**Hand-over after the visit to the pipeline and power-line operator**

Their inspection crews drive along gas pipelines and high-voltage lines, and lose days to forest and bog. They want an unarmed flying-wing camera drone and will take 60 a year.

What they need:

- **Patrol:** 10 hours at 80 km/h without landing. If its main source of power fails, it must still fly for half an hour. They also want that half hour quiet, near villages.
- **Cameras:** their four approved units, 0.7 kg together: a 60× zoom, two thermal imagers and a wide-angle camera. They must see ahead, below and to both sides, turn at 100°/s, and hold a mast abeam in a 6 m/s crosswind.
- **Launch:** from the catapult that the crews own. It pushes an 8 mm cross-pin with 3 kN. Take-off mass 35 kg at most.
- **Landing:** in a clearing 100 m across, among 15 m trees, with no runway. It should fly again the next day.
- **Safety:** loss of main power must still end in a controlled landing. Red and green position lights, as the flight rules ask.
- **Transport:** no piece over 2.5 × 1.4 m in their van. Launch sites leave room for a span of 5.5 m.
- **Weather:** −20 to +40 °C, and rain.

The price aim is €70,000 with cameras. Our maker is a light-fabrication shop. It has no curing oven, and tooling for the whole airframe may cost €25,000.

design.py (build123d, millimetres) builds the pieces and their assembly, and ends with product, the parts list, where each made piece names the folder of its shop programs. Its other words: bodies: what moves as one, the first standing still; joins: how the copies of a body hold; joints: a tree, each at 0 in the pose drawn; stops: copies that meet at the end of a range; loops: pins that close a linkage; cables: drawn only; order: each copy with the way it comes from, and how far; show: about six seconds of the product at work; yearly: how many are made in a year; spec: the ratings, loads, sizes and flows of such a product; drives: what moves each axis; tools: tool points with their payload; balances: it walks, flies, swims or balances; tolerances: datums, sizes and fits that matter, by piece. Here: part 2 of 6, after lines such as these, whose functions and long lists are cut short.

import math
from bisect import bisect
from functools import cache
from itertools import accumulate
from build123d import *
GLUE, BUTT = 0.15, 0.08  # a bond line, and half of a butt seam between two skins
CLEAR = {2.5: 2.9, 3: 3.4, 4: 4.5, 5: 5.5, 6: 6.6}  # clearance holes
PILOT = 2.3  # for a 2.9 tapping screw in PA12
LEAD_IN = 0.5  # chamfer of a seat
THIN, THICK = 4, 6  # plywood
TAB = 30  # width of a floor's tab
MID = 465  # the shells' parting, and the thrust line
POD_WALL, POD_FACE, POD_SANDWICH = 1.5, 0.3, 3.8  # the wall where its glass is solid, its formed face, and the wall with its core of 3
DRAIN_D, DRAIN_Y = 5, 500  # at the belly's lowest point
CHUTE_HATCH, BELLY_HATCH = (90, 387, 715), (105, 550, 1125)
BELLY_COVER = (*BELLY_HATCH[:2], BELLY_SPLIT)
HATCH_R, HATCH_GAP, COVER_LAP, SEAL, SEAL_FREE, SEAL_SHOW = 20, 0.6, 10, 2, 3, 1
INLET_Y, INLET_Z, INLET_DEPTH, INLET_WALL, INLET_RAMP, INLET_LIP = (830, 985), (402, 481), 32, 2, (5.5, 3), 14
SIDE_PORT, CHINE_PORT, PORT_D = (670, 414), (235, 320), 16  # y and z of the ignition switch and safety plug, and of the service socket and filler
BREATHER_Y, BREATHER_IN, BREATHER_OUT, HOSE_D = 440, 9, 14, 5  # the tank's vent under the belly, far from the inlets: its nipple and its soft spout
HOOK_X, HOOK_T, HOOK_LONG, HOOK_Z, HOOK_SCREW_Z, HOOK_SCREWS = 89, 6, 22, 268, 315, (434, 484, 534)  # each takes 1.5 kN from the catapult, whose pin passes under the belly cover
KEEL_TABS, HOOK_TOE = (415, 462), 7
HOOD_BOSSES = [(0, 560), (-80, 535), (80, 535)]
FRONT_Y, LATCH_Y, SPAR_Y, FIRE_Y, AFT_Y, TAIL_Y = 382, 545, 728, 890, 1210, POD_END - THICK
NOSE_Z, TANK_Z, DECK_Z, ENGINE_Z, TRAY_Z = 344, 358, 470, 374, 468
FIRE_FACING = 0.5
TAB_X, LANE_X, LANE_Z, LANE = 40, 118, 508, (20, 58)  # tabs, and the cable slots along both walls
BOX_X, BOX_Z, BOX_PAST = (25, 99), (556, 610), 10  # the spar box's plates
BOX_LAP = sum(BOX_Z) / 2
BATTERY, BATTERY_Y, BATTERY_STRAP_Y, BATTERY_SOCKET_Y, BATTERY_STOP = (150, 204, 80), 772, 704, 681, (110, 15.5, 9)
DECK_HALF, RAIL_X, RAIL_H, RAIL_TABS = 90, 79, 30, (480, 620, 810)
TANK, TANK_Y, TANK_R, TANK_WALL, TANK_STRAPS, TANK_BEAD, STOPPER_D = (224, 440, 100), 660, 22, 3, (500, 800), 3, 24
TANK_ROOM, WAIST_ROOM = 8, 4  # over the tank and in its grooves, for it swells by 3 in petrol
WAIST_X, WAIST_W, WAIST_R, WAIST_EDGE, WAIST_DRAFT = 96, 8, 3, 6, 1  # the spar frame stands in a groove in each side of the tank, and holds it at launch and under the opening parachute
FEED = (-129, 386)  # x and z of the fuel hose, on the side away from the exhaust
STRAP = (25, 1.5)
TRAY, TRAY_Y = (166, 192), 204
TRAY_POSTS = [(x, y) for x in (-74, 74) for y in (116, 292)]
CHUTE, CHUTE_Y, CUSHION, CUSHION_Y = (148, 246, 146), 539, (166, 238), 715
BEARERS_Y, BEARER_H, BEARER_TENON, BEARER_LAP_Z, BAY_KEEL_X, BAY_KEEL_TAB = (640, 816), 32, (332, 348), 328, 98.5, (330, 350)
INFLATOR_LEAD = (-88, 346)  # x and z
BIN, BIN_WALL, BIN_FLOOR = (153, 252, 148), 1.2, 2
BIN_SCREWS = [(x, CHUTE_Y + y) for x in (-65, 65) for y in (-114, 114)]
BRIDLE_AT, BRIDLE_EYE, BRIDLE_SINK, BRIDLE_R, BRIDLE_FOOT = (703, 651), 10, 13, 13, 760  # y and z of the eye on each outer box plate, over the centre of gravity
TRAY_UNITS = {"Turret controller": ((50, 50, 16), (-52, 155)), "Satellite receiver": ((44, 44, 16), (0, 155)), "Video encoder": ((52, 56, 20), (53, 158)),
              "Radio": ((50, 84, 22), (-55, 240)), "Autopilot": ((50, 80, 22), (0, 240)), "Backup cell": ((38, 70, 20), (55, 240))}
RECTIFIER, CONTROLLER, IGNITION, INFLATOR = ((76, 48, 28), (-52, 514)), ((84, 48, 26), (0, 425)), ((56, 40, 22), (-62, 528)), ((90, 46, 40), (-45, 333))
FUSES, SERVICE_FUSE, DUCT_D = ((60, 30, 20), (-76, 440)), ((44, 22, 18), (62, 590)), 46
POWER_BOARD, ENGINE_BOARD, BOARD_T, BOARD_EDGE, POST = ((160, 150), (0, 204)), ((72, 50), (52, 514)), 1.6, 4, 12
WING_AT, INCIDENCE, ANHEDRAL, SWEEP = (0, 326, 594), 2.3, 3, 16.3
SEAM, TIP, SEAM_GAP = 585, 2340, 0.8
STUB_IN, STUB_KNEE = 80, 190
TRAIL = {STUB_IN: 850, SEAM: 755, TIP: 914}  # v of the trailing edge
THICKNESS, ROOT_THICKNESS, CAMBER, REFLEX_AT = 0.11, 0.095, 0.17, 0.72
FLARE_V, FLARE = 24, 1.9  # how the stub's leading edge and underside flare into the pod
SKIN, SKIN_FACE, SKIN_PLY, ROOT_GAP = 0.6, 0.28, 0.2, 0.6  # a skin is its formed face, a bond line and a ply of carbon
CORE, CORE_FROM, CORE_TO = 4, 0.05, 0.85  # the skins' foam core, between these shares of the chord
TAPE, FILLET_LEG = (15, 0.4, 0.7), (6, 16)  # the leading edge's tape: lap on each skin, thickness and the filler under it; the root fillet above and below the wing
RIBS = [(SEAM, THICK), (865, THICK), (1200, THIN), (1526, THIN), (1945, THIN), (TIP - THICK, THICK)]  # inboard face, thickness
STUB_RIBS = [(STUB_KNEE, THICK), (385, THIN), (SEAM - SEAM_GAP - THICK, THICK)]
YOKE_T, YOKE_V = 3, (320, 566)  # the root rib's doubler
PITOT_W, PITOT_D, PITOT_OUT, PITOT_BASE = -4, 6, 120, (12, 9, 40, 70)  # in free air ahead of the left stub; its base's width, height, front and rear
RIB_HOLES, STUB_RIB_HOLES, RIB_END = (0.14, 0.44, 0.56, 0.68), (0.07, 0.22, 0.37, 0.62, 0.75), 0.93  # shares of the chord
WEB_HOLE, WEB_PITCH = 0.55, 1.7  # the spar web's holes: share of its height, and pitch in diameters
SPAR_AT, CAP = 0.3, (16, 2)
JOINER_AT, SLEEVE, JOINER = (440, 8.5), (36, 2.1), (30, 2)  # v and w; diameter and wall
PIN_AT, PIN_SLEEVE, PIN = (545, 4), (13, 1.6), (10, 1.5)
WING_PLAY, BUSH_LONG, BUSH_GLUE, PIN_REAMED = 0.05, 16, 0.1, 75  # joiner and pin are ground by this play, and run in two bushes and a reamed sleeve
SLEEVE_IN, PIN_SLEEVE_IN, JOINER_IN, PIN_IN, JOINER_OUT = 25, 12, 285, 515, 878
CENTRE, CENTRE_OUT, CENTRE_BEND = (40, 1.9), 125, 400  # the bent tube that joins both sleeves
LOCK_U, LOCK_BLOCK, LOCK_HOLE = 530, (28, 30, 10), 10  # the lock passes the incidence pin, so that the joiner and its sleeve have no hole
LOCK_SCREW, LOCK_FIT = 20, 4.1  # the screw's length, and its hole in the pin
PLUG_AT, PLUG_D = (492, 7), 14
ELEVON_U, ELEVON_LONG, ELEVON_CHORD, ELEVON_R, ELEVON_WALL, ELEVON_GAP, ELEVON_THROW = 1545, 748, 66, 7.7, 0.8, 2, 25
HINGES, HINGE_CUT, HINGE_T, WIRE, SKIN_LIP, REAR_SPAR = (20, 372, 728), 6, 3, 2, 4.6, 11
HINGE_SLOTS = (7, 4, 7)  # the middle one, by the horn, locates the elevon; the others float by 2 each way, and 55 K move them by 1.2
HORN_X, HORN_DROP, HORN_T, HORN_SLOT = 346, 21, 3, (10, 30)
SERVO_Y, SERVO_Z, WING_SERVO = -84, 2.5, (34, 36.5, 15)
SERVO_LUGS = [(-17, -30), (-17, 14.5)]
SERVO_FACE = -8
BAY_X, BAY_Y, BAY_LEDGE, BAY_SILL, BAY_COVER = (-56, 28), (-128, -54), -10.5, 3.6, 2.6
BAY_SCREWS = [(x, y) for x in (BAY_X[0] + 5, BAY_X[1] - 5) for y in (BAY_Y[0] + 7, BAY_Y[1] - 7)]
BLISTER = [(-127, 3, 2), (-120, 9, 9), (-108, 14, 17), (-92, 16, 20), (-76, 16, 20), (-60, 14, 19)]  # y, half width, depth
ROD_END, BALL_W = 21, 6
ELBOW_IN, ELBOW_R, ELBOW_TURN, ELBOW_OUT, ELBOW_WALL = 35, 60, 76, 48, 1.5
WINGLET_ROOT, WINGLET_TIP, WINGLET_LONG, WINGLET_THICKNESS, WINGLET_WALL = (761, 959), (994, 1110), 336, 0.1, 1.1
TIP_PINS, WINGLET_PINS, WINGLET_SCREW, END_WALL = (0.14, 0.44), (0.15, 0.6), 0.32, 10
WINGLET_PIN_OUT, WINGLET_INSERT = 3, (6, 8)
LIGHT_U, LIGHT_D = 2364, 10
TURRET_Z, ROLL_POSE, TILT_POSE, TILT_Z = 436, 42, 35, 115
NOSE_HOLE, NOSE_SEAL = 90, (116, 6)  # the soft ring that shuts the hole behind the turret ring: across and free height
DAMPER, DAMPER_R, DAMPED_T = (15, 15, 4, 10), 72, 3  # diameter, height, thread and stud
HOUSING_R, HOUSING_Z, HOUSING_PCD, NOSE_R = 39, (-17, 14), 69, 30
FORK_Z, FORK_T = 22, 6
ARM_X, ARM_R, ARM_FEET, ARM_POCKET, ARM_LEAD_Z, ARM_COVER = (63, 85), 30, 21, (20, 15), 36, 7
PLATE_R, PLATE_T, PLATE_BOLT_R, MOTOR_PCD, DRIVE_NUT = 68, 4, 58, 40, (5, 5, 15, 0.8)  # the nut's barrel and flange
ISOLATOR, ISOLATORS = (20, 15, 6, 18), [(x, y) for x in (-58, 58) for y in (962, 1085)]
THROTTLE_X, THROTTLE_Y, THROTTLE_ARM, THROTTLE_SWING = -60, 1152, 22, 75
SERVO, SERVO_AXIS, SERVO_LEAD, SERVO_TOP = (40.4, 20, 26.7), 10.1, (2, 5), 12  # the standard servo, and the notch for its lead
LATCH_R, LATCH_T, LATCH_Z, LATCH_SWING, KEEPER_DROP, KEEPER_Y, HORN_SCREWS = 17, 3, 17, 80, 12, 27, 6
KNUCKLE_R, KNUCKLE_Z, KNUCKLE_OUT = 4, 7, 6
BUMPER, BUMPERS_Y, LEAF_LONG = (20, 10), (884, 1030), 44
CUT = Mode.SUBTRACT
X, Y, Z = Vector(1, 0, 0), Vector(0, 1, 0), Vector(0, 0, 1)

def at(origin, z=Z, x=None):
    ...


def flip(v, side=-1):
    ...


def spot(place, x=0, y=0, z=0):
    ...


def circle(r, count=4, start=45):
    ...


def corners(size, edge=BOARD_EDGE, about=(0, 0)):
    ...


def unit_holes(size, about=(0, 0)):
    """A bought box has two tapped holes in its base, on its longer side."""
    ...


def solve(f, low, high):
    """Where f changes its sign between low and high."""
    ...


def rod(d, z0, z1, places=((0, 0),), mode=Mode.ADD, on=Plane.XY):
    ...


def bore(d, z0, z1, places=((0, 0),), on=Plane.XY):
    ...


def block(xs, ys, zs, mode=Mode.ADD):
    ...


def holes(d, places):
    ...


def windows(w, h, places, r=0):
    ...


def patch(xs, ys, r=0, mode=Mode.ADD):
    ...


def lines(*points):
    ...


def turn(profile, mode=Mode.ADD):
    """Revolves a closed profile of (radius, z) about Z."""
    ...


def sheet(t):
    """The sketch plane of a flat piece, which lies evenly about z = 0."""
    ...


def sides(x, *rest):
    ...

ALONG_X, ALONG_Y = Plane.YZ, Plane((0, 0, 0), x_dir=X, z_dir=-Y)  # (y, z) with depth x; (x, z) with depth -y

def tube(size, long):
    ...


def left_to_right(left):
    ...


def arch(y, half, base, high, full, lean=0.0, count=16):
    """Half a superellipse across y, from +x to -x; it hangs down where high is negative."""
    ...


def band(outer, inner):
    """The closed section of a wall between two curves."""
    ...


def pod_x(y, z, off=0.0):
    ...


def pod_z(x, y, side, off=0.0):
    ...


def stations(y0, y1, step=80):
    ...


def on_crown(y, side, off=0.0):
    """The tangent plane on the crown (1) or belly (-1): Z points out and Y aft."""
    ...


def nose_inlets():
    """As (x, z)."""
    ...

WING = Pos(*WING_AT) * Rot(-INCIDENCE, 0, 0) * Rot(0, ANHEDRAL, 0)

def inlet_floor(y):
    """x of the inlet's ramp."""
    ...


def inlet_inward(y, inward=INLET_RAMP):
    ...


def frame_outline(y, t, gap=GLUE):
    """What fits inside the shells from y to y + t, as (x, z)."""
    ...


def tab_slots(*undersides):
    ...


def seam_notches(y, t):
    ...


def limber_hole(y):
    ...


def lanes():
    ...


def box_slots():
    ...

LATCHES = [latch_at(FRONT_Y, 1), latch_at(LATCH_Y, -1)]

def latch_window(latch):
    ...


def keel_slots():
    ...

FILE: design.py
def make_nose_frame():
    with BuildPart() as frame:
        with BuildSketch(sheet(THICK)):
            add(frame_outline(0, THICK))
            holes(NOSE_HOLE, [(0, TURRET_Z)])
            holes(CLEAR[4], [(x, TURRET_Z + z) for x, z in circle(DAMPER_R)])
            holes(CLEAR[3], HOOD_BOSSES)
            add(nose_inlets(), mode=CUT)
            tab_slots(NOSE_Z)
        extrude(amount=THICK)
    return frame.part


def make_front_frame():
    with BuildPart() as frame:
        with BuildSketch(sheet(THIN)):
            add(frame_outline(FRONT_Y, THIN))
            windows(220, 80, [(0, 420)], 20)
            windows(170, 84, [(0, 538)], 20)
            windows(130, 30, [(0, 314)], 14)
            tab_slots(NOSE_Z, TANK_Z, DECK_Z)
            seam_notches(FRONT_Y, THIN)
            lanes()
            limber_hole(FRONT_Y)
            latch_window(LATCHES[0])
        extrude(amount=THIN)
    return frame.part


def make_latch_frame():
    with BuildPart() as frame:
        with BuildSketch(sheet(THIN)):
            add(frame_outline(LATCH_Y, THIN))
            patch((-200, 200), (TANK_Z, 700), mode=CUT)
            for x, _ in sides(TAB_X, 0):
                patch((x - TAB / 2, x + TAB / 2), (TANK_Z - 1, TANK_Z + THIN - 0.2))
            latch_window(LATCHES[1])
            keel_slots()
            limber_hole(LATCH_Y)
            windows(110, 16, [(0, 340)], 7)
        extrude(amount=THIN)
    return frame.part


KEEL_X = HOOK_X + (HOOK_T + THICK) / 2


def keel_side(x, y0, y1):
    """As (y, z): what lies between the shell and the tank floor."""
    top = TANK_Z - 0.05
    belly = Edge.make_spline([Vector(y, pod_z(x + THICK / 2, y, -1, -POD_WALL - 0.08), 0) for y in stations(y0, y1, 25)])
    return Face(Wire([belly, *lines(belly @ 1, (y1, top, 0), (y0, top, 0), belly @ 0)]))


def make_keel():
    """As (y, z). It leads a launch hook's pull into the tank floor, two frames and the shell."""
    with BuildPart() as keel:
        with BuildSketch(sheet(THICK)):
            add(keel_side(KEEL_X, FRONT_Y + THIN + 0.1, LATCH_Y - 0.1))
            for y in KEEL_TABS:
                patch((y - TAB / 2, y + TAB / 2), (TANK_Z - 1, TANK_Z + THIN - 0.2))
            windows(STRAP[0] + 3, 6, [(TANK_STRAPS[0], TANK_Z)], 2)
            holes(5.2, [(y, HOOK_SCREW_Z) for y in HOOK_SCREWS])
        extrude(amount=THICK)
    return keel.part


def make_bay_keel():
    """As (y, z). It stands on the rim of the cushion's opening, and carries two bearers to the latch frame, the spar bearer and the firewall."""
    y0, y1 = LATCH_Y + THIN + 0.1, FIRE_Y - 0.1
    posts = sorted([y0, y1, *(y + THICK / 2 for y in (SPAR_Y, *BEARERS_Y))])
    with BuildPart() as keel:
        with BuildSketch(sheet(THICK)):
            add(keel_side(BAY_KEEL_X, y0, y1))
            patch((LATCH_Y + 0.2, y0 + 1), BAY_KEEL_TAB)
            patch((y1 - 1, FIRE_Y + THICK - 0.2), BAY_KEEL_TAB)
            windows(THICK + 0.2, BEARER_TENON[1] - BEARER_TENON[0] + 0.2, [(y + THICK / 2, sum(BEARER_TENON) / 2) for y in BEARERS_Y])
            windows(THICK + 0.2, 100, [(SPAR_Y + THICK / 2, BEARER_LAP_Z + 49.9)])
            windows(STRAP[0] + 3, 6, [(TANK_STRAPS[1], TANK_Z)], 2)
            holes(28, [((a + b) / 2, 326 + 5 * (b == y1)) for a, b in zip(posts, posts[1:])])
        extrude(amount=THICK)
    return keel.part


def make_floor_bearer():
    inside = BAY_KEEL_X - THICK / 2 - 0.1
    with BuildPart() as bearer:
        with BuildSketch(sheet(THICK)):
            patch((-inside, inside), (TANK_Z - BEARER_H, TANK_Z - 0.05))
            patch((-inside - THICK, inside + THICK), BEARER_TENON)
            holes(6, [INFLATOR_LEAD])
        extrude(amount=THICK)
    return bearer.part


def make_spar_bearer():
    """It closes the spar frame under the floor, so that the cushion lifts the wing's spar directly."""
    with BuildPart() as bearer:
        with BuildSketch(sheet(THICK)):
            add(frame_outline(SPAR_Y, THICK))
            patch((-200, 200), (TANK_Z - 0.05, 700), mode=CUT)
            patch((-BAY_KEEL_X, BAY_KEEL_X), (0, TANK_Z - BEARER_H), mode=CUT)
            windows(THICK + 0.2, 100, sides(BAY_KEEL_X, BEARER_LAP_Z - 50))
            holes(6, [INFLATOR_LEAD])
        extrude(amount=THICK)
    return bearer.part


def make_spar_frame():
    with BuildPart() as frame:
        with BuildSketch(sheet(THICK)):
            add(frame_outline(SPAR_Y, THICK))
            patch((-200, 200), (0, TANK_Z + THIN + 0.05), mode=CUT)
            patch((-WAIST_X - WAIST_ROOM, WAIST_X + WAIST_ROOM), (0, TANK_Z + THIN + TANK[2] + TANK_ROOM), TANK_ROOM, CUT)
            patch((-DECK_HALF - 0.1, DECK_HALF + 0.1), (0, DECK_Z + THIN + 0.1), mode=CUT)
            patch((-RAIL_X - THIN / 2 - 0.1, RAIL_X + THIN / 2 + 0.1), (0, BOX_Z[0]), 3, CUT)  # the battery
            holes(HOSE_D + 3, [FEED])
            holes(CLEAR[3], unit_holes(*SERVICE_FUSE))
            seam_notches(SPAR_Y, THICK)
            lanes()
            box_slots()
        extrude(amount=THICK)
    return frame.part


def firewall_outline():
    """It is bonded to shells and inlets all round. The slots for the looms and the fuel hose are potted with fireproof sealant once these are laid."""
    with BuildSketch() as outline:
        add(frame_outline(FIRE_Y, THICK + 1))
        notch = inlet_floor(FIRE_Y + THICK + 1) - inlet_inward(FIRE_Y + THICK + 1) - 0.05
        windows(100, INLET_Z[1] - INLET_Z[0] + 2 * (INLET_WALL + GLUE), sides(notch + 50, sum(INLET_Z) / 2))
        windows(LANE[0], 40, sides(LANE_X, LANE_Z + 4), 9)
        holes(HOSE_D + 3, [FEED])
        holes(CLEAR[3], unit_holes(*RECTIFIER) + unit_holes(*FUSES) + unit_holes(*INFLATOR) + corners(ENGINE_BOARD[0], about=ENGINE_BOARD[1]))
    return outline.sketch


def make_firewall():
    with BuildPart() as frame:
        with BuildSketch(sheet(THICK)):
            add(firewall_outline())
            tab_slots(TANK_Z, ENGINE_Z, DECK_Z)
            box_slots()
            keel_slots()
        extrude(amount=THICK)
    return frame.part


def make_firewall_facing():
    """It keeps flame off the plywood, and spreads the rectifier's heat."""
    with BuildPart() as facing:
        with BuildSketch(sheet(FIRE_FACING)):
            add(firewall_outline())
            tab_slots(ENGINE_Z)
            windows(THICK + 0.3, 200, [p for x in BOX_X for p in sides(x, BOX_Z[0] + 99.8)])
        extrude(amount=FIRE_FACING)
    return facing.part


def make_aft_frame():
    with BuildPart() as frame:
        with BuildSketch(sheet(THIN)):
            add(frame_outline(AFT_Y, THIN))
            windows(24, 34, [(-71, 489)], 10)  # only the cables pass: the engine's air stays out of the motor bay
            seam_notches(AFT_Y, THIN)
            tab_slots(ENGINE_Z)
            holes(CLEAR[3], unit_holes(*CONTROLLER) + unit_holes(*IGNITION))
        extrude(amount=THIN)
    return frame.part


def make_tail_frame():
    with BuildPart() as frame:
        with BuildSketch(sheet(THICK)):
            add(frame_outline(TAIL_Y, THICK, 0))
            holes(98, [(0, MID)])
            holes(DRIVE_NUT[0] + 0.2, [(x, MID + z) for x, z in circle(PLATE_BOLT_R)])
        extrude(amount=THICK)
    return frame.part


def floor_outline(z, y0, y1, front, rear, half=None):
    """A floor from y0 to y1, out to the lower shell or to half, with tabs as long as the frames are thick."""
    with BuildSketch() as outline:
        if half:
            patch((-half, half), (y0, y1))
        else:
            left, right = (Edge.make_spline([Vector(k * pod_x(y, z, -POD_WALL - GLUE), y, 0) for y in stations(y0, y1, 50)]) for k in (1, -1))
            add(Face(band(left, right)))
        for x, _ in sides(TAB_X, 0):
            patch((x - TAB / 2, x + TAB / 2), (y0 - front + 0.1, y0 + 1))
            patch((x - TAB / 2, x + TAB / 2), (y1 - 1, y1 + rear - 0.1))
    return outline.sketch


def strap_slots(half, ys):
    windows(4, STRAP[0] + 2, [p for y in ys for p in sides(half + STRAP[1] / 2 + 1, y)], 1.5)


def make_nose_floor():
    with BuildPart() as floor:
        with BuildSketch(sheet(THIN)):
            add(floor_outline(NOSE_Z, THICK, FRONT_Y, THICK, THIN))
            windows(130, 76, [(0, 64)], 20)
            windows(116, 110, [POWER_BOARD[1]], 20)
            windows(170, 52, [(0, 336)], 20)
            windows(24, 60, sides(96, CHINE_PORT[0]), 10)
            holes(CLEAR[4], TRAY_POSTS)
            holes(CLEAR[3], corners(POWER_BOARD[0], about=POWER_BOARD[1]))
        extrude(amount=THIN)
    return floor.part


def make_battery_stop():
    with BuildPart() as stop:
        with BuildSketch(sheet(BATTERY_STOP[2])):
            RectangleRounded(*BATTERY_STOP[:2], 2)
        extrude(amount=BATTERY_STOP[2])
    return stop.part


def make_tank_floor():
    with BuildPart() as floor:
        with BuildSketch(sheet(THIN)):
            add(floor_outline(TANK_Z, FRONT_Y + THIN, FIRE_Y, THIN, THICK))
            windows(TAB + 0.2, THIN + 0.2, sides(TAB_X, LATCH_Y + THIN / 2))
            windows(160, 70, [(0, 437)], 20)
            windows(170, 50, [(0, 857)], 18)  # the inflator draws its air here, past the tank's end,
            windows(26, 60, sides(120, 852), 12)  # and here, through the bay keels' rear holes
            windows(26, 150, sides(120, 638), 12)
            windows(THICK + 0.2, TAB + 0.2, [p for y in KEEL_TABS for p in sides(KEEL_X, y)])
            strap_slots(TANK[0] / 2 - TANK_BEAD, TANK_STRAPS)
        extrude(amount=THIN)
    return floor.part


def make_parachute_deck():
    """It carries the parachute's bin, and behind it the battery."""
    with BuildPart() as floor:
        with BuildSketch(sheet(THIN)):
            add(floor_outline(DECK_Z, FRONT_Y + THIN, FIRE_Y, THIN, THICK, DECK_HALF))
            windows(110, 90, [(0, CHUTE_Y + y) for y in (-55, 55)], 20)  # the tank is inspected through these
            windows(110, 110, [(0, 802)], 20)
            windows(THIN + 0.2, TAB + 0.2, [p for y in RAIL_TABS for p in sides(RAIL_X, y)])
            strap_slots(BATTERY[0] / 2, [BATTERY_STRAP_Y])
            holes(DRIVE_NUT[0] + 0.2, BIN_SCREWS)
        extrude(amount=THIN)
    return floor.part


def make_deck_rail():
    """As (y, z). It stiffens the deck and guides the battery."""
    top = DECK_Z + THIN + 0.05
    with BuildPart() as rail:
        with BuildSketch(sheet(THIN)):
            patch((FRONT_Y + THIN + 0.1, FIRE_Y - 0.1), (top, top + RAIL_H))
            for y in RAIL_TABS:
                patch((y - TAB / 2, y + TAB / 2), (DECK_Z + 0.2, top + 1))
            holes(RAIL_H / 2, [(y, top + RAIL_H / 2) for y in range(FRONT_Y + 30, FIRE_Y - 20, RAIL_H)])
        extrude(amount=THIN)
    return rail.part


def make_parachute_bin():
    """Smooth inside and wholly under the hatch's opening; it also stops the battery from sliding forward."""
    w, long, high = BIN
    with BuildPart() as box:
        with BuildSketch():
            RectangleRounded(w, long, 8)
        extrude(amount=high)
        with BuildSketch(Plane.XY.offset(BIN_FLOOR)):
            RectangleRounded(w - 2 * BIN_WALL, long - 2 * BIN_WALL, 8 - BIN_WALL)
        extrude(amount=high, mode=CUT)
        with BuildSketch(ALONG_Y.offset(long / 2 - 5)):  # room for the latch's keeper
            patch((-22, 22), (high - 6, high + 10), 5)
        extrude(amount=10, mode=CUT)
        bore(CLEAR[5], 0, BIN_FLOOR, [(x, y - CHUTE_Y) for x, y in BIN_SCREWS])
        bore(DRAIN_D, 0, BIN_FLOOR, [(0, -85), (0, 85)])
    return box.part


def make_engine_floor():
    with BuildPart() as floor:
        with BuildSketch(sheet(THIN)):
            add(floor_outline(ENGINE_Z, FIRE_Y + THICK + FIRE_FACING, AFT_Y, THICK, THIN))
            windows(70, 190, [(0, 1030)], 20)
            windows(70, 30, [(THROTTLE_X + SERVO[0] / 2 - SERVO_AXIS, THROTTLE_Y)], 8)
            windows(34, 70, sides(62, 1024), 12)
            windows(70, 50, [(45, 1160)], 12)
            holes(CLEAR[6], ISOLATORS)
        extrude(amount=THIN)
    return floor.part


def box_plate_cuts(x):
    """Half laps for both frames, a tongue that fills the firewall's slot, and holes for the centre tube and a pin sleeve."""
    patch((FIRE_Y, FIRE_Y + THICK + FIRE_FACING), (BOX_LAP, pod_z(x + THICK / 2, FIRE_Y + THICK + FIRE_FACING, 1, -POD_WALL - GLUE)))
    windows(THICK + 0.2, 100, [(y + THICK / 2, BOX_LAP - 50) for y in (SPAR_Y, FIRE_Y)])
    for d, (v, w) in ((CENTRE[0], JOINER_AT), (PIN_SLEEVE[0], PIN_AT)):
        p = spot(WING, solve(lambda u: spot(WING, u, v, w).X - x, 0, 200), v, w)
        holes(d + 0.45, [(p.Y, p.Z)])


BOX_Y = SPAR_Y - BOX_PAST, FIRE_Y + THICK + BOX_PAST


def make_inner_box_plate():
    """As (y, z)."""
    with BuildPart() as plate:
        with BuildSketch(sheet(THICK)):
            patch(BOX_Y, BOX_Z, 4)
            box_plate_cuts(BOX_X[0])
        extrude(amount=THICK)
    return plate.part

def make_outer_box_plate():
    """As (y, z). Its eye stands outside the shell and leads a leg of the bridle, 2 kN at the opening shock, straight into the centre tube."""
    y, z = BRIDLE_AT
    with BuildPart() as plate:
        with BuildSketch(sheet(THICK)):
            patch(BOX_Y, BOX_Z, 4)
            patch((SPAR_Y + 14, SPAR_Y + 62), (BOX_Z[0] - 6, BOX_LAP), 5)
            Polygon((BOX_Y[0], BOX_Z[0] + 14), (BRIDLE_FOOT, BOX_Z[1] - 1), (y + 8, z + 10), (y - 12, z - 4), align=None)
            with Locations(BRIDLE_AT):
                Circle(BRIDLE_R)
            Polygon((BOX_Y[1] - 60, BOX_Z[1]), (BOX_Y[1], BOX_Z[1] - 5), (BOX_Y[1], BOX_Z[1]), align=None, mode=CUT)  # the shell falls away here
            windows(56, 30, [(824, BOX_LAP)], 12)
            box_plate_cuts(BOX_X[1])
        extrude(amount=THICK)
        with Locations(*[Pos(y, z, k * THICK / 2) * Rot(90 - 90 * k, 0, 0) for k in (1, -1)]):  # no edge cuts the cord
            CounterSinkHole(BRIDLE_EYE / 2, BRIDLE_SINK / 2, THICK, 90)
    return plate.part


def make_avionics_tray():
    with BuildPart() as tray:
        with BuildSketch(sheet(THIN)):
            with Locations((0, TRAY_Y)):
                RectangleRounded(*TRAY, 12)
            holes(CLEAR[4], TRAY_POSTS)
            holes(CLEAR[3], [p for unit in TRAY_UNITS.values() for p in unit_holes(*unit)])
        extrude(amount=THIN)
    return tray.part


def board(size):
    with BuildPart() as bare:
        with BuildSketch():
            Rectangle(*size)
            holes(3.2, corners(size))
        extrude(amount=BOARD_T)
    return bare.part


def make_power_board():
    return board(POWER_BOARD[0])


def make_generator_board():
    return board(ENGINE_BOARD[0])


def tank_body(inward=0.0):
    """The tank with a bead for each strap and two grooves for the spar frame, about its middle."""
    w, long, h = (s - 2 * inward for s in TANK)
    ramp, flat, r = 2 * TANK_BEAD, STRAP[0] / 2 + 2 + inward / 4, TANK_R - inward
    with BuildPart() as body:
        Box(w, long, h)
        fillet(body.edges(), r)
        for y in TANK_STRAPS:
            with BuildPart(mode=CUT):
                block((-w, w), (y - TANK_Y - flat - ramp, y - TANK_Y + flat + ramp), (-h, h))
            for along, deep in ((-flat - ramp, 0), (-flat, TANK_BEAD), (flat, TANK_BEAD), (flat + ramp, 0)):
                with BuildSketch(ALONG_Y.offset(TANK_Y - y - along)):
                    RectangleRounded(w - 2 * deep, h - 2 * deep, r - deep)
            loft(ruled=True)
        with BuildSketch():
            with Locations(*sides(WAIST_X - inward + TANK_R, SPAR_Y + THICK / 2 - TANK_Y)):
                RectangleRounded(2 * TANK_R, WAIST_W + 2 * inward, WAIST_R + inward)
        extrude(amount=h, both=True, taper=-WAIST_DRAFT, mode=CUT)
        fillet(body.edges(Select.NEW), WAIST_EDGE - inward)
    return body.part


def make_tank():
    with BuildPart() as tank:
        add(tank_body())
        add(tank_body(TANK_WALL), mode=CUT)
        bore(STOPPER_D, 0, TANK[1], on=ALONG_Y)  # the stopper faces the front hatch
    return tank.part


def make_latch_hook():
    """The slot is concentric with the servo's shaft and opens on the +X side, with a ramp that draws the cover onto its seal."""
    inner, outer = LATCH_R - 2.6, LATCH_R + 2.02
    with BuildPart() as hook:
        with BuildSketch(sheet(LATCH_T)):
            Circle(outer + 5.5)
            Polygon((0, 0), *((40 * math.cos(a), 40 * math.sin(a)) for a in map(math.radians, (62, 100, 138))), align=None, mode=Mode.INTERSECT)
            Circle(11)
            with BuildLine():
                track = CenterArc((0, 0), (inner + outer) / 2, 45, 55)
            SlotArc(track, outer - inner, mode=CUT)
            Polygon(*(circle(r, 1, angle)[0] for r, angle in ((LATCH_R, 55), (outer + 3, 55), (outer, 80), (LATCH_R, 80))), align=None, mode=CUT)
            holes(CLEAR[3], sides(HORN_SCREWS, 0))
        extrude(amount=LATCH_T)
    return hook.part


def make_keeper():
    with BuildPart() as keeper:
        block((-14, 14), (-4, 14), (-2.5, 0))
        block((-5, 5), (-4, 6), (-KEEPER_DROP, -2))
        rod(10, -6, 4, [(0, -KEEPER_DROP)], on=ALONG_Y)
        bore(4.1, -4, 4, [(0, -KEEPER_DROP)], ALONG_Y)
    return keeper.part


def hinge_at(hatch, side):
    """On the skin under a cover's hinge pin: Y points to the cover."""
    return on_crown(hatch[2] + KNUCKLE_OUT, side) * Rot(0, 0, 180) * Pos(0, 0, 0.05 * side)


def make_hinge_base():
    with BuildPart() as base:
        with BuildSketch(Plane.XY.offset(0.12)):  # room for glue
            patch((-20, 20), (-24, KNUCKLE_R - 0.5), 3)
        extrude(amount=2.5)
        with BuildSketch(ALONG_X.offset(-17)):
            Polygon((-21, 2), (-5, 2), (-5, 3.9), (-13, 5.5), (-21, 5.5), align=None)
        extrude(amount=34)
        for x0, x1 in ((-20, -10.3), (10.3, 20)):
            rod(2 * KNUCKLE_R, x0, x1, [(0, KNUCKLE_Z)], on=ALONG_X)
            with BuildSketch(ALONG_X.offset(x0)):
                Polygon((-21, 2), (0, 2), (0, KNUCKLE_Z), (-2.2, KNUCKLE_Z + 3.2), (-6, 6), (-21, 5.5), align=None)
            extrude(amount=x1 - x0)
        bore(3.1, -20, 20, [(0, KNUCKLE_Z)], ALONG_X)
    return base.part


def make_hinge_leaf():
    top = SEAL + POD_WALL + 0.05
    with BuildPart() as leaf:
        with BuildSketch(Plane.XY.offset(top)):
            patch((-18, 18), (KNUCKLE_OUT, LEAF_LONG), 3)
        extrude(amount=2.5)
        with BuildSketch(ALONG_X.offset(-10)):
            Polygon((0, top + 0.5), (20, top + 0.5), (20, top + 2.5), (0, KNUCKLE_Z + KNUCKLE_R - 0.5), align=None)
            with Locations((0, KNUCKLE_Z)):
                Circle(KNUCKLE_R)
                Circle(1.65, mode=CUT)
        extrude(amount=20)
    return leaf.part


# The air throws each cover flat onto a rubber bumper, half way along it, so that its hinge takes no blow. The belly's then lies under the engine, over and behind the cushion
BUMPERS = [on_crown(BUMPERS_Y[0], 1), on_crown(BUMPERS_Y[1], -1, SEAL + POD_WALL)]


def cover_swing(hatch, side, bumper_at):
    pin = hinge_at(hatch, side) * Pos(0, 0, KNUCKLE_Z)

    def over_bumper(swing):
        top = spot(pin * Rot(-swing, 0, 0) * pin.inverse() * bumper_at, z=BUMPER[1])
        return top.Z - pod_z(0, top.Y, side, SEAL + POD_WALL)
    return round(solve(over_bumper, 170, 195), 1)


HATCH_SWING, BELLY_SWING = cover_swing(CHUTE_HATCH, 1, BUMPERS[0]), cover_swing(BELLY_COVER, -1, BUMPERS[1])


# ---------------------------------------------------------------- wing (the left one; the right is its mirror image)

def lead(u):
    return u * math.tan(math.radians(SWEEP))


def trail(u):
    a, b = (STUB_IN, SEAM) if u < SEAM else (SEAM, TIP)
    return TRAIL[a] + (TRAIL[b] - TRAIL[a]) * (u - a) / (b - a)


def foil(t, chord, share, side, camber=CAMBER, flare=1.0):
    """v and w on the upper (1) or lower (-1) face; t is the root of the share of the chord."""
    s = t * t
    half = 5 * share * (0.2969 * t - 0.126 * s - 0.3516 * s ** 2 + 0.2843 * s ** 3 - 0.1036 * s ** 4)
    return chord * s, chord * flare * (camber * s * (1 - s) * (REFLEX_AT - s) + side * half) + side * (SKIN + BUTT) * s


def wing_point(u, t, side, inward=0.0):
    """A point on the wing's face, or inward from it."""
    if STUB_IN < u < STUB_KNEE or STUB_KNEE < u < SEAM:
        a, b = (STUB_IN, STUB_KNEE) if u < STUB_KNEE else (STUB_KNEE, SEAM)
        p, q = wing_point(a, t, side, inward), wing_point(b, t, side, inward)
        return p + (q - p) * ((u - a) / (b - a))
    root = u <= STUB_IN
    front = lead(u) - FLARE_V * root
    shape = lambda t: foil(t, trail(u) - front, THICKNESS if u >= SEAM else ROOT_THICKNESS, side, flare=FLARE if root and side < 0 else 1)
    (v, w), (v0, w0), (v1, w1) = shape(t), shape(t - 1e-4), shape(t + 1e-4)
    normal = Vector(0, w1 - w0, v0 - v1).normalized() * side
    return Vector(u, front + v, w) + normal * inward if t < 1 else Vector(u, front + v, w - side * inward)


def wing_curve(u, side, inward=0.0, end=1.0, seam=0.0):
    """From the leading edge, or seam off it, to the root of a share of the chord."""
    ts = [end * k / 12 for k in range(13)]
    return Edge.make_spline([wing_point(u, t, side, inward) + Z * (side * seam * (t == 0)) for t in ts], parameters=ts)


def wing_w(u, v, side, inward=0.0):
    if v <= wing_point(u, 0, side, inward).Y:
        return 0.0
    return wing_point(u, solve(lambda t: wing_point(u, t, side, inward).Y - v, 0, 1), side, inward).Z


def chord_at(u, share):
    return lead(u) + share * (trail(u) - lead(u))


def camber_at(u, share):
    return sum(wing_point(u, math.sqrt(share), side).Z for side in (1, -1)) / 2


# From and to, inward from the wing's face. The ply's fibres lie at 45 degrees to the span: it carries the wing's torsion, and ribs, spars and cores are bonded to it
FACE, PLY = (0, SKIN_FACE), (SKIN - SKIN_PLY, SKIN)


def skin(spans, side, layer):
    return Solid.make_loft([band(*(wing_curve(u, side, inward, seam=BUTT) for inward in layer)) for u in spans], ruled=True)


TRAIL_SWEEP = math.degrees(math.atan((TRAIL[TIP] - TRAIL[SEAM]) / (TIP - SEAM)))
ELEVON_IN_WING = Pos(ELEVON_U, trail(ELEVON_U) - ELEVON_CHORD / math.cos(math.radians(TRAIL_SWEEP)), 0) * Rot(0, 0, TRAIL_SWEEP)
BAY_IN_WING = ELEVON_IN_WING * Pos(HORN_X, 0, 0)
ELEVON, BAY = WING * ELEVON_IN_WING, WING * BAY_IN_WING


def elevon_notch():
    with BuildSketch() as notch:
        patch((-ELEVON_GAP, ELEVON_LONG + ELEVON_GAP), (-SKIN_LIP, 2 * ELEVON_CHORD), 3.2)
    return notch.sketch.moved(ELEVON_IN_WING)


def bay_opening():
    with BuildSketch() as opening:
        patch((BAY_X[0] - 0.5, BAY_X[1] + 0.5), (BAY_Y[0] - 0.5, BAY_Y[1] + 0.5), 5.5)
    return opening.sketch.moved(BAY_IN_WING)


def across(outline):
    extrude(outline.moved(Pos(0, 0, -100)), 200, dir=Z, mode=CUT)


@cache
def outer_layer(side, layer):
    with BuildPart() as part:
        add(skin((SEAM, TIP - GLUE), side, layer))
        across(elevon_notch())
        if side < 0:
            across(bay_opening())
    return part.part


def make_left_upper_skin():
    return outer_layer(1, FACE)


def make_left_lower_skin():
    return outer_layer(-1, FACE)


@cache
def root_line(side):
    """In plan, the line along which a stub's skin meets the pod."""
    def outside(u, v):
        points = [spot(WING, u, v, wing_w(u, min(v - 4 * side * (v < 50), trail(u)), side, inward)) for inward in (0, SKIN)]
        return min(p.X - pod_x(p.Y, p.Z, ROOT_GAP) for p in points)
    vs = [-20, 0, 18, 29, 40, 55, 75, *range(100, 900, 60)]
    return Edge.make_spline([Vector(solve(lambda u: outside(u, v), STUB_IN + 1, STUB_KNEE), v, 0) for v in vs])


@cache
def stub_layer(side, layer):
    edge = root_line(side)
    with BuildPart() as part:
        add(skin((STUB_IN, STUB_KNEE, SEAM - SEAM_GAP), side, layer))
        across(Face(Wire([edge, *lines(edge @ 1, (0, (edge @ 1).Y, 0), (0, (edge @ 0).Y, 0), edge @ 0)])))
        if side < 0:
            bore(LOCK_HOLE, -100, 0, [(LOCK_U, PIN_AT[0])])  # for the wing lock
    return part.part


def make_left_upper_stub():
    return stub_layer(1, FACE)


PITOT_U = sum(STUB_RIBS[1]) + BUTT + PITOT_BASE[0] / 2
PITOT_IN_WING = at((PITOT_U, lead(PITOT_U), PITOT_W), -Y, X)  # Z points forward


def with_probe_hole(plain):
    with BuildPart() as part:
        add(plain)
        bore(PITOT_D + 0.3, -12, 6, on=Plane(PITOT_IN_WING))
    return part.part


def make_left_lower_stub():
    return with_probe_hole(stub_layer(-1, FACE))


def make_right_upper_skin():
    return left_to_right(make_left_upper_skin())


def make_right_lower_skin():
    return left_to_right(make_left_lower_skin())


def make_right_upper_stub():
    return left_to_right(make_left_upper_stub())


def make_right_lower_stub():
    return left_to_right(stub_layer(-1, FACE))


# Spars and ribs cross in half laps at about mid-height
SPAR_SWEEP = math.degrees(math.atan((chord_at(TIP, SPAR_AT) - chord_at(SEAM, SPAR_AT)) / (TIP - SEAM)))
SPAR_ENDS = SEAM + 3, TIP - 3
REAR_ENDS = SEAM + 1, TIP - 1


def rear_v(u):
    return trail(u) - (ELEVON_CHORD + REAR_SPAR + THIN / 2) / math.cos(math.radians(TRAIL_SWEEP))


def cap_w(u, side):
    """The inner face of a spar cap."""
    return wing_point(u, math.sqrt(SPAR_AT), side, SKIN + GLUE + CAP[1]).Z


def lap(own, other, sweep):
    """The width of a slot in a plate own thick, for one that crosses it at a slant."""
    return other / math.cos(math.radians(sweep)) + own * math.tan(math.radians(sweep)) + 0.2


def core_curve(u, side, vs, inward):
    t0, t1 = (math.sqrt((v - lead(u)) / (trail(u) - lead(u))) for v in vs)
    return Edge.make_spline([wing_point(u, t0 + (t1 - t0) * k / 8, side, inward) for k in range(9)], parameters=list(range(9)))


def core_bays(u):
    """From and to along v: a stub has one panel of core, an outer wing one on each side of its spar cap."""
    if u < SEAM:
        return [(chord_at(u, CORE_FROM), chord_at(u, CORE_TO))]
    spar, beside = chord_at(u, SPAR_AT), CAP[0] / 2 + 2
    return [(chord_at(u, CORE_FROM), spar - beside), (spar + beside, rear_v(u) - THIN / 2 - 2)]


STUB_CORE, WING_CORE = (sum(STUB_RIBS[0]) + 1, STUB_RIBS[-1][0] - 6), (SEAM + THICK + YOKE_T + 1, RIBS[-1][0] - 1)


@cache
def core(spans, side, bay=0):
    """A panel of core sheet, knife-cut and bagged into its skin. With the skin it makes a sandwich that stays smooth at 3 g in the sun"""
    with BuildPart() as panel:
        add(Solid.make_loft([band(*(core_curve(u, side, core_bays(u)[bay], SKIN + BUTT + off) for off in (0, CORE))) for u in stations(*spans, 300)]))
        if side < 0 and spans == STUB_CORE:
            bore(LOCK_HOLE + 2, -100, 0, [(LOCK_U, PIN_AT[0])])
        elif side < 0 and bay:
            with BuildSketch() as room:  # for the servo's frame
                patch((BAY_X[0] - 8, BAY_X[1] + 8), (BAY_Y[0] - 6, BAY_Y[1] + 6))
            across(room.sketch.moved(BAY_IN_WING))
    return panel.part


@cache
def nose_tape(spans):
    """Glass tape, laid wet over the leading edge's seam; it laps both skins."""
    def round_nose(u, out):
        end = math.sqrt(TAPE[0] * 0.7 / (trail(u) - lead(u)))
        return Edge.make_spline([wing_point(u, end * abs(k) / 5, 1 if k >= 0 else -1, -out - TAPE[2] * (1 - (k / 5) ** 4)) for k in range(-5, 6)], parameters=list(range(11)))
    with BuildPart() as tape:
        add(Solid.make_loft([band(round_nose(u, GLUE), round_nose(u, GLUE + TAPE[1])) for u in stations(*spans, 300)]))
    return tape.part


STUB_TAPE, WING_TAPE = (STUB_KNEE + 0.5, SEAM - SEAM_GAP - 0.5), (SEAM + 0.5, TIP - 0.5)


def fillet_section(t):
    """Across the root fillet; t runs from the trailing edge below (-1) round the leading edge (0) to the trailing edge above (1)."""
    side, leg = math.copysign(1, t), sum(FILLET_LEG) / 2 + (FILLET_LEG[0] - FILLET_LEG[1]) / 2 * math.tanh(8 * t)
    on_wing = lambda u, out=GLUE: spot(WING, *wing_point(u, abs(t), side, -out))
    u = solve(lambda u: (p := on_wing(u)).X - pod_x(p.Y, p.Z, GLUE), STUB_IN + 1, STUB_KNEE - 1)
    corner, away = on_wing(u), on_wing(u, GLUE + 1) - on_wing(u)
    on_pod = lambda p: Vector(pod_x(p.Y, p.Z, GLUE), p.Y, p.Z)
    rise = solve(lambda r: (on_pod(corner + away * r) - corner).length - leg, 0, leg)
    toe = on_wing(u + leg)
    normal = (on_pod(corner + away * rise) - corner).cross(toe - corner).normalized()
    square = lambda v: v - normal * v.dot(normal)
    flank = [corner + square(on_pod(corner + away * (rise * k / 3)) - corner) for k in range(4)]
    lip = square(away + on_wing(u + 1) - corner) * TAPE[1]
    hollow = Edge.make_bezier(flank[-1] + lip, corner + lip, toe + lip)
    return Wire([Edge.make_spline(flank, parameters=[0, 1, 2, 3]), *lines(flank[-1], hollow @ 0), hollow, *lines(hollow @ 1, toe, corner)])


@cache
def root_fillet():
    """Glass tape over a bead of filler: it bonds the stub's skins to the pod and blends them into it."""
    with BuildPart() as blend:
        add(Solid.make_loft([fillet_section(k / 40) for k in range(-38, 38)]))
    return blend.part


def rib_at(u, t):
    return WING * at((u + t / 2, 0, 0), X, Y)


def rib(u, t):
    """A rib as (v, w)."""
    middle, stub = u + t / 2, u < SEAM
    cored = any(a < u < b for a, b in (STUB_CORE, WING_CORE))
    tubes = [(SLEEVE[0], JOINER_AT), (PIN_SLEEVE[0], PIN_AT)] if stub else [(JOINER[0], JOINER_AT), (PIN[0], PIN_AT)] if u < JOINER_OUT else []
    bores = [(d + 0.15, place) for d, place in tubes] + [(PLUG_D + 0.15, PLUG_AT)] * bool(tubes)
    if u == RIBS[-1][0]:
        bores += [(4.1, (chord_at(TIP, s), camber_at(TIP, s))) for s in TIP_PINS]
        bores += [(WIRE + 1.2, (trail(middle) - ELEVON_CHORD / math.cos(math.radians(TRAIL_SWEEP)), 0))]
    for s in RIB_HOLES + (SPAR_AT, *STUB_RIB_HOLES) * stub:
        d = round(0.55 * (wing_w(middle, chord_at(middle, s), 1) - wing_w(middle, chord_at(middle, s), -1) - 2 * CORE * cored))
        if all(abs(place[0] - chord_at(middle, s)) > (d + other) / 2 + 6 for other, place in bores):
            bores.append((d, (chord_at(middle, s), camber_at(middle, s))))
    upper, lower = (wing_curve(u + t, side, SKIN + GLUE, math.sqrt(RIB_END)) for side in (1, -1))
    with BuildPart() as part:
        with BuildSketch(sheet(t)):
            add(Plane.YZ.offset(u + t).to_local_coords(Face(Wire([upper, lower, *lines(upper @ 1, lower @ 1)]))))
            for d, place in bores:
                holes(d, [place])
            for side in (1, -1) * cored:  # it is bonded to the core's facing
                for (v0, _), (_, v1) in zip(core_bays(u), core_bays(u + t)):
                    room = band(*(core_curve(u + t, side, (v0 - 2, v1 + 2), off) for off in (0, SKIN + BUTT + CORE + GLUE)))
                    add(Plane.YZ.offset(u + t).to_local_coords(Face(room)), mode=CUT)
            if not stub:
                v = chord_at(middle, SPAR_AT)
                windows(lap(t, THICK, SPAR_SWEEP), 100, [(v, camber_at(middle, SPAR_AT) - 50)])
                windows(lap(t, CAP[0] + 4 * cored, SPAR_SWEEP), 100, [(v, cap_w(u + t, side) + side * 49.9) for side in (1, -1)])
                slot = lap(t, THIN, TRAIL_SWEEP)
                windows(slot, 100, [(rear_v(middle), -50)])
                if ELEVON_U < u < ELEVON_U + ELEVON_LONG:
                    patch((rear_v(middle) - slot / 2, 1000), (-50, 50), mode=CUT)
        extrude(amount=t)
    return part.part


def make_stub_root_rib():
    return rib(*STUB_RIBS[0])


def make_stub_middle_rib():
    return rib(*STUB_RIBS[1])


def make_stub_end_rib():
    return rib(*STUB_RIBS[2])


YOKE_U = SEAM + THICK + BUTT


def make_root_yoke():
    """As (v, w). Bonded to the root rib, it carries the joiner's 1 kN at 3 g across to the spar and the incidence pin."""
    middle = YOKE_U + YOKE_T / 2
    with BuildPart() as yoke:
        with BuildSketch(sheet(YOKE_T)):
            add(Plane.YZ.offset(middle).to_local_coords(Face(band(*(core_curve(middle, side, YOKE_V, SKIN + GLUE + CAP[1] + 0.6) for side in (1, -1))))))
            for d, place in ((JOINER[0] + 0.15, JOINER_AT), (PIN[0] + 0.15, PIN_AT), (PLUG_D + 2, PLUG_AT), (26, ((chord_at(middle, SPAR_AT) + JOINER_AT[0]) / 2 - 4, JOINER_AT[1]))):
                holes(d, [place])
            windows(lap(YOKE_T, THICK, SPAR_SWEEP), 100, [(chord_at(middle, SPAR_AT), camber_at(middle, SPAR_AT) - 50)])
        extrude(amount=YOKE_T)
    return yoke.part


def make_root_rib():
    return rib(*RIBS[0])


def make_joiner_rib():
    return rib(*RIBS[1])


def make_middle_rib():
    return rib(*RIBS[2])


def make_elevon_rib():
    return rib(*RIBS[3])


def make_servo_rib():
    return rib(*RIBS[4])


def make_tip_rib():
    return rib(*RIBS[5])


def spar_at(u, v, sweep):
    return WING * Pos(u, v, 0) * Rot(0, 0, sweep) * Rot(90, 0, 0)


def make_spar_web():
    along = lambda u: (u - SPAR_ENDS[0]) / math.cos(math.radians(SPAR_SWEEP))
    with BuildPart() as web:
        with BuildSketch(sheet(THICK)):
            Polygon(*[(along(u), cap_w(u, side) - side * 0.05) for side in (-1, 1) for u in SPAR_ENDS[::-side]], align=None)
            for u, t in [(SEAM, THICK + BUTT + YOKE_T), *RIBS[1:]]:
                windows(lap(THICK, t, SPAR_SWEEP), 100, [(along(u + t / 2), camber_at(u + t / 2, SPAR_AT) + 49.9)])
            for (u0, t), (u1, _) in zip(RIBS[1:], RIBS[2:]):  # the bay beside the joiner stays whole
                d = round(WEB_HOLE * (cap_w(u1, 1) - cap_w(u1, -1)))
                holes(d, [(along(u), camber_at(u, SPAR_AT)) for u in stations(u0 + t, u1, WEB_PITCH * d)[1:-1]])
        extrude(amount=THICK)
    return web.part


def cap_ends(side):
    return [Vector(u, chord_at(u, SPAR_AT), cap_w(u, side) + side * CAP[1] / 2) for u in SPAR_ENDS]


def cap_at(side):
    a, b = cap_ends(side)
    return WING * at((a + b) / 2, (b - a).cross(Z.cross(b - a)), b - a)


def make_spar_cap():
    a, b = cap_ends(-1)
    with BuildPart() as cap:
        Box(round((b - a).length - 0.5), *CAP)
    return cap.part


def make_rear_spar():
    along = lambda u: (u - REAR_ENDS[0]) / math.cos(math.radians(TRAIL_SWEEP))
    with BuildPart() as spar:
        with BuildSketch(sheet(THIN)):
            edges = [Edge.make_spline([Vector(along(u), wing_w(u, rear_v(u) + THIN / 2, side, SKIN + GLUE), 0) for u in stations(*REAR_ENDS, 220)]) for side in (1, -1)]
            add(Face(band(*edges)))
            for u, t in RIBS:
                if not ELEVON_U < u < ELEVON_U + ELEVON_LONG:
                    windows(lap(THIN, t, TRAIL_SWEEP), 100, [(along(u + t / 2), 49.9)])
            windows(HINGE_T + 0.2, 6.2, [(along(spot(ELEVON_IN_WING, x, -REAR_SPAR - THIN / 2).X), 0) for x in HINGES])
        extrude(amount=THIN)
    return spar.part


def along_span(u, place):
    """Z runs outboard and X down."""
    return WING * at((u, *place), X, -Z)


def ground_profile(size, u0):
    """What enters the stub is ground centreless, and has a lead-in."""
    ground = (size[0] - WING_PLAY) / 2
    return [(size[0] / 2 - LEAD_IN + 0.05, 0), (ground, 2), (ground, SEAM - u0)]


def ground_tube(size, u0, u1):
    r = size[0] / 2
    with BuildPart() as part:
        turn([(r - size[1], 0), *ground_profile(size, u0), (r, SEAM - u0), (r, u1 - u0), (r - size[1], u1 - u0)])
    return part.part


CENTRE_AT = Pos(*WING_AT) * Rot(-INCIDENCE, 0, 0) * Pos(0, JOINER_AT[0], JOINER_AT[1] / math.cos(math.radians(ANHEDRAL)))


def make_centre_tube():
    """It carries the wings' bending across the pod."""
    end = spot(Rot(0, ANHEDRAL, 0), CENTRE_OUT)
    with BuildPart() as centre:
        with BuildLine() as path:
            FilletPolyline(flip(end), (0, 0, 0), end, radius=CENTRE_BEND)
        with BuildSketch(Plane(end, x_dir=Y, z_dir=end)):
            Circle(CENTRE[0] / 2)
            Circle(CENTRE[0] / 2 - CENTRE[1], mode=CUT)
        sweep(path=path.line)
    return centre.part


def make_sleeve():
    return tube(SLEEVE, SEAM - SEAM_GAP - SLEEVE_IN)


def make_joiner():
    return ground_tube(JOINER, JOINER_IN, JOINER_OUT)


def bush_profiles():
    """Outside and inside, each from the mouth inboard."""
    outer, inner = SLEEVE[0] / 2 - SLEEVE[1] - BUSH_GLUE / 2, JOINER[0] / 2
    return [(outer, BUSH_LONG), (outer, 0)], [(inner + LEAD_IN, BUSH_LONG), (inner, BUSH_LONG - 2), (inner, 0)]


def make_joiner_bush():
    """Each sleeve's two are bonded in on one mandrel, and both sleeves into the stub with the wing on them"""
    outside, inside = bush_profiles()
    with BuildPart() as bush:
        turn(outside + inside[::-1])
    return bush.part


def make_pin_sleeve():
    long = SEAM - SEAM_GAP - PIN_SLEEVE_IN
    with BuildPart() as part:
        add(tube(PIN_SLEEVE, long))
        bore(PIN[0], long - PIN_REAMED, long)
        bore(CLEAR[4], 0, PIN_SLEEVE[0], [(0, LOCK_U - PIN_SLEEVE_IN)], ALONG_X)
    return part.part


def make_incidence_pin():
    """The lock screw passes its near wall, and its tip clamps the far wall to the sleeve before its head seats."""
    with BuildPart() as part:
        add(ground_tube(PIN, PIN_IN, JOINER_OUT))
        bore(LOCK_FIT, 0, PIN[0], [(0, LOCK_U - PIN_IN)], ALONG_X)
    return part.part


def make_lock_block():
    with BuildPart() as lock:
        with BuildSketch(sheet(LOCK_BLOCK[2])):
            RectangleRounded(*LOCK_BLOCK[:2], 4)
            holes(PIN_SLEEVE[0] + 0.3, [(0, 0)])
        extrude(amount=LOCK_BLOCK[2])
        bore(4, 0, LOCK_BLOCK[0], on=ALONG_X)  # tapped M4
    return lock.part


def elevon_section():
    """As (v, w) about the hinge wire: a round nose, a web round the wire, and two cells behind it."""
    def wedge(r, end, edge):
        lean = math.asin((r - edge) / end)
        with BuildSketch() as face:
            Circle(r)
            Polygon((r * math.sin(lean), -r * math.cos(lean)), (end, -edge), (end, edge), (r * math.sin(lean), r * math.cos(lean)), align=None)
        return face.sketch
    with BuildSketch() as section:
        add(wedge(ELEVON_R, ELEVON_CHORD, ELEVON_WALL))
        with BuildSketch(mode=CUT):
            add(wedge(ELEVON_R - ELEVON_WALL, ELEVON_CHORD - 8, 0.8))
            windows(1.6, 40, [(0, 0)])
            windows(ELEVON_WALL, 40, [(HORN_SLOT[1] + 2, 0)])
            holes(WIRE + 2.4, [(0, 0)])
        holes(WIRE + 0.3, [(0, 0)])
    return section.sketch


def make_elevon():
    """Its length lies along Z."""
    with BuildPart() as elevon:
        extrude(elevon_section(), ELEVON_LONG, dir=Z)
        with BuildSketch(ALONG_Y.offset(-20)):
            for z, wide in zip(HINGES, HINGE_SLOTS):
                patch((HINGE_CUT - 30, HINGE_CUT), (z - wide / 2, z + wide / 2), 1.5)
            with Locations((sum(HORN_SLOT) / 2, HORN_X - (BALL_W + HORN_T) / 2)):
                SlotOverall(HORN_SLOT[1] - HORN_SLOT[0] + HORN_T, HORN_T + 0.2)
        extrude(amount=40, mode=CUT)
    return elevon.part


WIRE_X = (-8, 862)


def make_hinge_wire():
    with BuildPart() as wire:
        rod(WIRE, 0, WIRE_X[1] - WIRE_X[0])
    return wire.part


def make_hinge_bracket():
    with BuildPart() as bracket:
        with BuildSketch(sheet(HINGE_T)):
            Circle(4)
            Polygon((-REAR_SPAR, -6), (0, -4), (0, 4), (-REAR_SPAR, 6), align=None)
            patch((-REAR_SPAR - THIN - 3, -REAR_SPAR + 1), (-3, 3))
            holes(WIRE + 0.05, [(0, 0)])
        extrude(amount=HINGE_T)
    return bracket.part


def make_horn():
    v0, v1 = HORN_SLOT
    with BuildPart() as horn:
        with BuildSketch(sheet(HORN_T)):
            Polygon((v0, 6.4), (v0, -8.5), (-3, -HORN_DROP + 3.3), (2.2, -HORN_DROP - 3.9), (v1, -7), (v1, 4.3), align=None)
            with Locations((0, -HORN_DROP)):
                Circle(4.6)
                Circle(1.5, mode=CUT)  # tapped M3
        extrude(amount=HORN_T)
    return horn.part


@cache
def make_left_servo_frame():
    upper, lower = (lambda u, s=side: wing_curve(u, s, SKIN + GLUE, math.sqrt(RIB_END)) for side in (1, -1))
    room = Solid.make_loft([Wire([upper(u), lower(u), *lines(upper(u) @ 1, lower(u) @ 1)]) for u in (RIBS[3][0], RIBS[5][0])], ruled=True)
    with BuildPart() as frame:
        block((BAY_X[0] - 7, BAY_X[1] + 7), (BAY_Y[0] - 5, BAY_Y[1] + 5), (-20, BAY_LEDGE + BAY_SILL))
        rod(8, BAY_LEDGE, BAY_LEDGE + 9, BAY_SCREWS)
        add(room.moved(BAY_IN_WING.inverse()), mode=Mode.INTERSECT)
        block((BAY_X[0] - 0.5, BAY_X[1] + 0.5), (BAY_Y[0] - 0.5, BAY_Y[1] + 0.5), (-20, BAY_LEDGE), CUT)
        block((BAY_X[0] + 10, BAY_X[1] - 10), (BAY_Y[0] + 4, BAY_Y[1] - 4), (-20, 20), CUT)
        bore(PILOT, -20, 20, BAY_SCREWS)
    return frame.part


@cache
def make_left_servo_cover():
    under = BAY_LEDGE - BAY_COVER

    def blister(rows, off, base):
        arches = [arch(y, half + off, base, under - deep - off - base, 2.6, count=8) for y, half, deep in rows]
        return Solid.make_loft([Wire([a, *lines(a @ 1, a @ 0)]) for a in arches])
    lugs = [(SERVO_FACE + x, SERVO_Y + y) for x, y in SERVO_LUGS]
    with BuildPart() as cover:
        with BuildSketch(Plane.XY.offset(under)):
            patch(BAY_X, BAY_Y, 5)
        extrude(amount=BAY_COVER)
        add(blister(BLISTER, 0, under + 1))
        add(blister([*BLISTER[1:], (BAY_Y[1] + 2, *BLISTER[-1][1:])], -1.6, under + 0.5), mode=CUT)
        block((-9, 9), (SERVO_Y - 24, 0), (under, 0), CUT)
        rod(7, BAY_LEDGE, SERVO_Z - 1.25, lugs)
        bore(PILOT, BAY_LEDGE + 2, SERVO_Z, lugs)
        bore(3.2, -20, 0, BAY_SCREWS)
    return cover.part


def make_right_servo_frame():
    return left_to_right(make_left_servo_frame())


def make_right_servo_cover():
    return left_to_right(make_left_servo_cover())


ELBOW_LONG = ELBOW_IN + ELBOW_R * math.radians(ELBOW_TURN) + ELBOW_OUT


def elbow_at(s):
    """The section's frame at s along the elbow: X runs on towards the winglet's tip."""
    bend = min(max(s - ELBOW_IN, 0) / ELBOW_R, math.radians(ELBOW_TURN))
    return Pos(TIP + min(s, ELBOW_IN), 0, -ELBOW_R) * Rot(0, math.degrees(bend), 0) * Pos(max(s - ELBOW_LONG + ELBOW_OUT, 0), 0, ELBOW_R)


def whole_foil(front, rear, share, camber, inward=0.0):
    """A closed section in the YZ plane; with inward, that of the room inside it."""
    chord = rear - front
    if inward:
        front, chord, share = front + 2.4 * inward, 0.88 * chord, (share * chord - 2 * inward) / (0.88 * chord)
    ts = [k / 10 for k in range(11)]
    upper, lower = (Edge.make_spline([Vector(0, front, 0) + Vector(0, *foil(t, chord, share, side, camber)) for t in ts], parameters=ts) for side in (1, -1))
    return Wire([upper, lower, *lines(upper @ 1, lower @ 1)])

def elbow_section(s, inward=0.0):
    f = s / ELBOW_LONG
    front, rear = (a + (b - a) * f * (0.7 + 0.3 * f) for a, b in zip((lead(TIP), trail(TIP)), WINGLET_ROOT))
    return whole_foil(front, rear, THICKNESS + (WINGLET_THICKNESS - THICKNESS) * f, CAMBER * (1 - f), inward).moved(elbow_at(s))


def winglet_v(share):
    return WINGLET_ROOT[0] + share * (WINGLET_ROOT[1] - WINGLET_ROOT[0])


WINGLET = WING * elbow_at(ELBOW_LONG)
LIGHT_IN_WING = at((LIGHT_U, lead(LIGHT_U) + 4, 0.5), -Y, X)


@cache
def make_left_elbow():
    joint = Plane(elbow_at(ELBOW_LONG) * ALONG_X.location)
    with BuildPart() as elbow:
        add(Solid.make_loft([elbow_section(ELBOW_LONG * k / 10) for k in range(11)]))
        add(Solid.make_loft([elbow_section(s, ELBOW_WALL) for s in stations(END_WALL - 2, ELBOW_LONG - END_WALL, 15)]), mode=CUT)
        bore(4.1, TIP, TIP + 6.5, [(chord_at(TIP, s), camber_at(TIP, s)) for s in TIP_PINS], ALONG_X)
        bore(8, TIP, TIP + END_WALL, [(chord_at(TIP, RIB_HOLES[2]), camber_at(TIP, RIB_HOLES[2]))], ALONG_X)  # the light's lead
        bore(4.2, -END_WALL - 2, 0, [(winglet_v(s), 0) for s in WINGLET_PINS], joint)
        bore(7, -END_WALL - 2, -1.5, [(winglet_v(s), 0) for s in WINGLET_PINS], joint)  # the short pins tilt out freely
        bore(CLEAR[5], -END_WALL - 2, 0, [(winglet_v(WINGLET_SCREW), 0)], joint)
        bore(10, -END_WALL - 90, -END_WALL, [(winglet_v(WINGLET_SCREW), 0)], joint)
        bore(WIRE + 1.2, ELEVON_LONG, WIRE_X[1] + 40, on=Plane(ELEVON_IN_WING * ALONG_X.location))  # the hinge wire is drawn out here
        rod(LIGHT_D + 3, -12, -3, on=Plane(LIGHT_IN_WING))
        bore(LIGHT_D + 0.1, -12.5, 12, on=Plane(LIGHT_IN_WING))
    return elbow.part


def make_right_elbow():
    return left_to_right(make_left_elbow())


def make_winglet():
    """It breaks away: its nylon screw parts at 9 N m, twice the largest moment in flight and half of what the insert holds."""
    def section(x, inward=0.0):
        front, rear = (a + (b - a) * x / WINGLET_LONG for a, b in zip(WINGLET_ROOT, WINGLET_TIP))
        return whole_foil(front, rear, WINGLET_THICKNESS, 0, inward).moved(Pos(x, 0, 0))
    with BuildPart() as winglet:
        add(Solid.make_loft([section(0), section(WINGLET_LONG)], ruled=True))
        add(Solid.make_loft([section(x, WINGLET_WALL) for x in (END_WALL + 2, WINGLET_LONG - 3)], ruled=True), mode=CUT)
        bore(4.1, 0, 12 - WINGLET_PIN_OUT, [(winglet_v(s), 0) for s in WINGLET_PINS], ALONG_X)
        bore(WINGLET_INSERT[0], 0, END_WALL + 3, [(winglet_v(WINGLET_SCREW), 0)], ALONG_X)  # for an M5 insert
        bore(8, 0, END_WALL + 3, [(winglet_v(0.46), 0)], ALONG_X)  # lets the powder out
        bore(4, WINGLET_LONG - 5, WINGLET_LONG, [(WINGLET_TIP[0] + 36, 0)], ALONG_X)  # drain
    return winglet.part


# ---------------------------------------------------------------- turret

TURRET = at((0, 0, TURRET_Z), -Y, X)
ROLL = TURRET * Rot(0, 0, -ROLL_POSE)
HEAD = ROLL * Pos(0, 0, TILT_Z) * Rot(-TILT_POSE, 0, 0)
ARMS = [ROLL * Pos(0, 0, TILT_Z) * at((0, 0, 0), X * k, Y * k) for k in (1, -1)]  # Z runs out along the tilt axis, Y forward; the first holds the motor
TRUNNIONS = [HEAD * at((0, 0, 0), X * k, Y * k) for k in (1, -1)]
RING_SCREWS, CAP_SCREWS, PLATE_SCREWS = (circle(HOUSING_PCD / 2, 4, start) for start in (0, 25, 65))
DAMPED_Z = -THICK - DAMPER[1]
FOOT_Z = FORK_Z + FORK_T
ARM_MID = sum(ARM_X) / 2
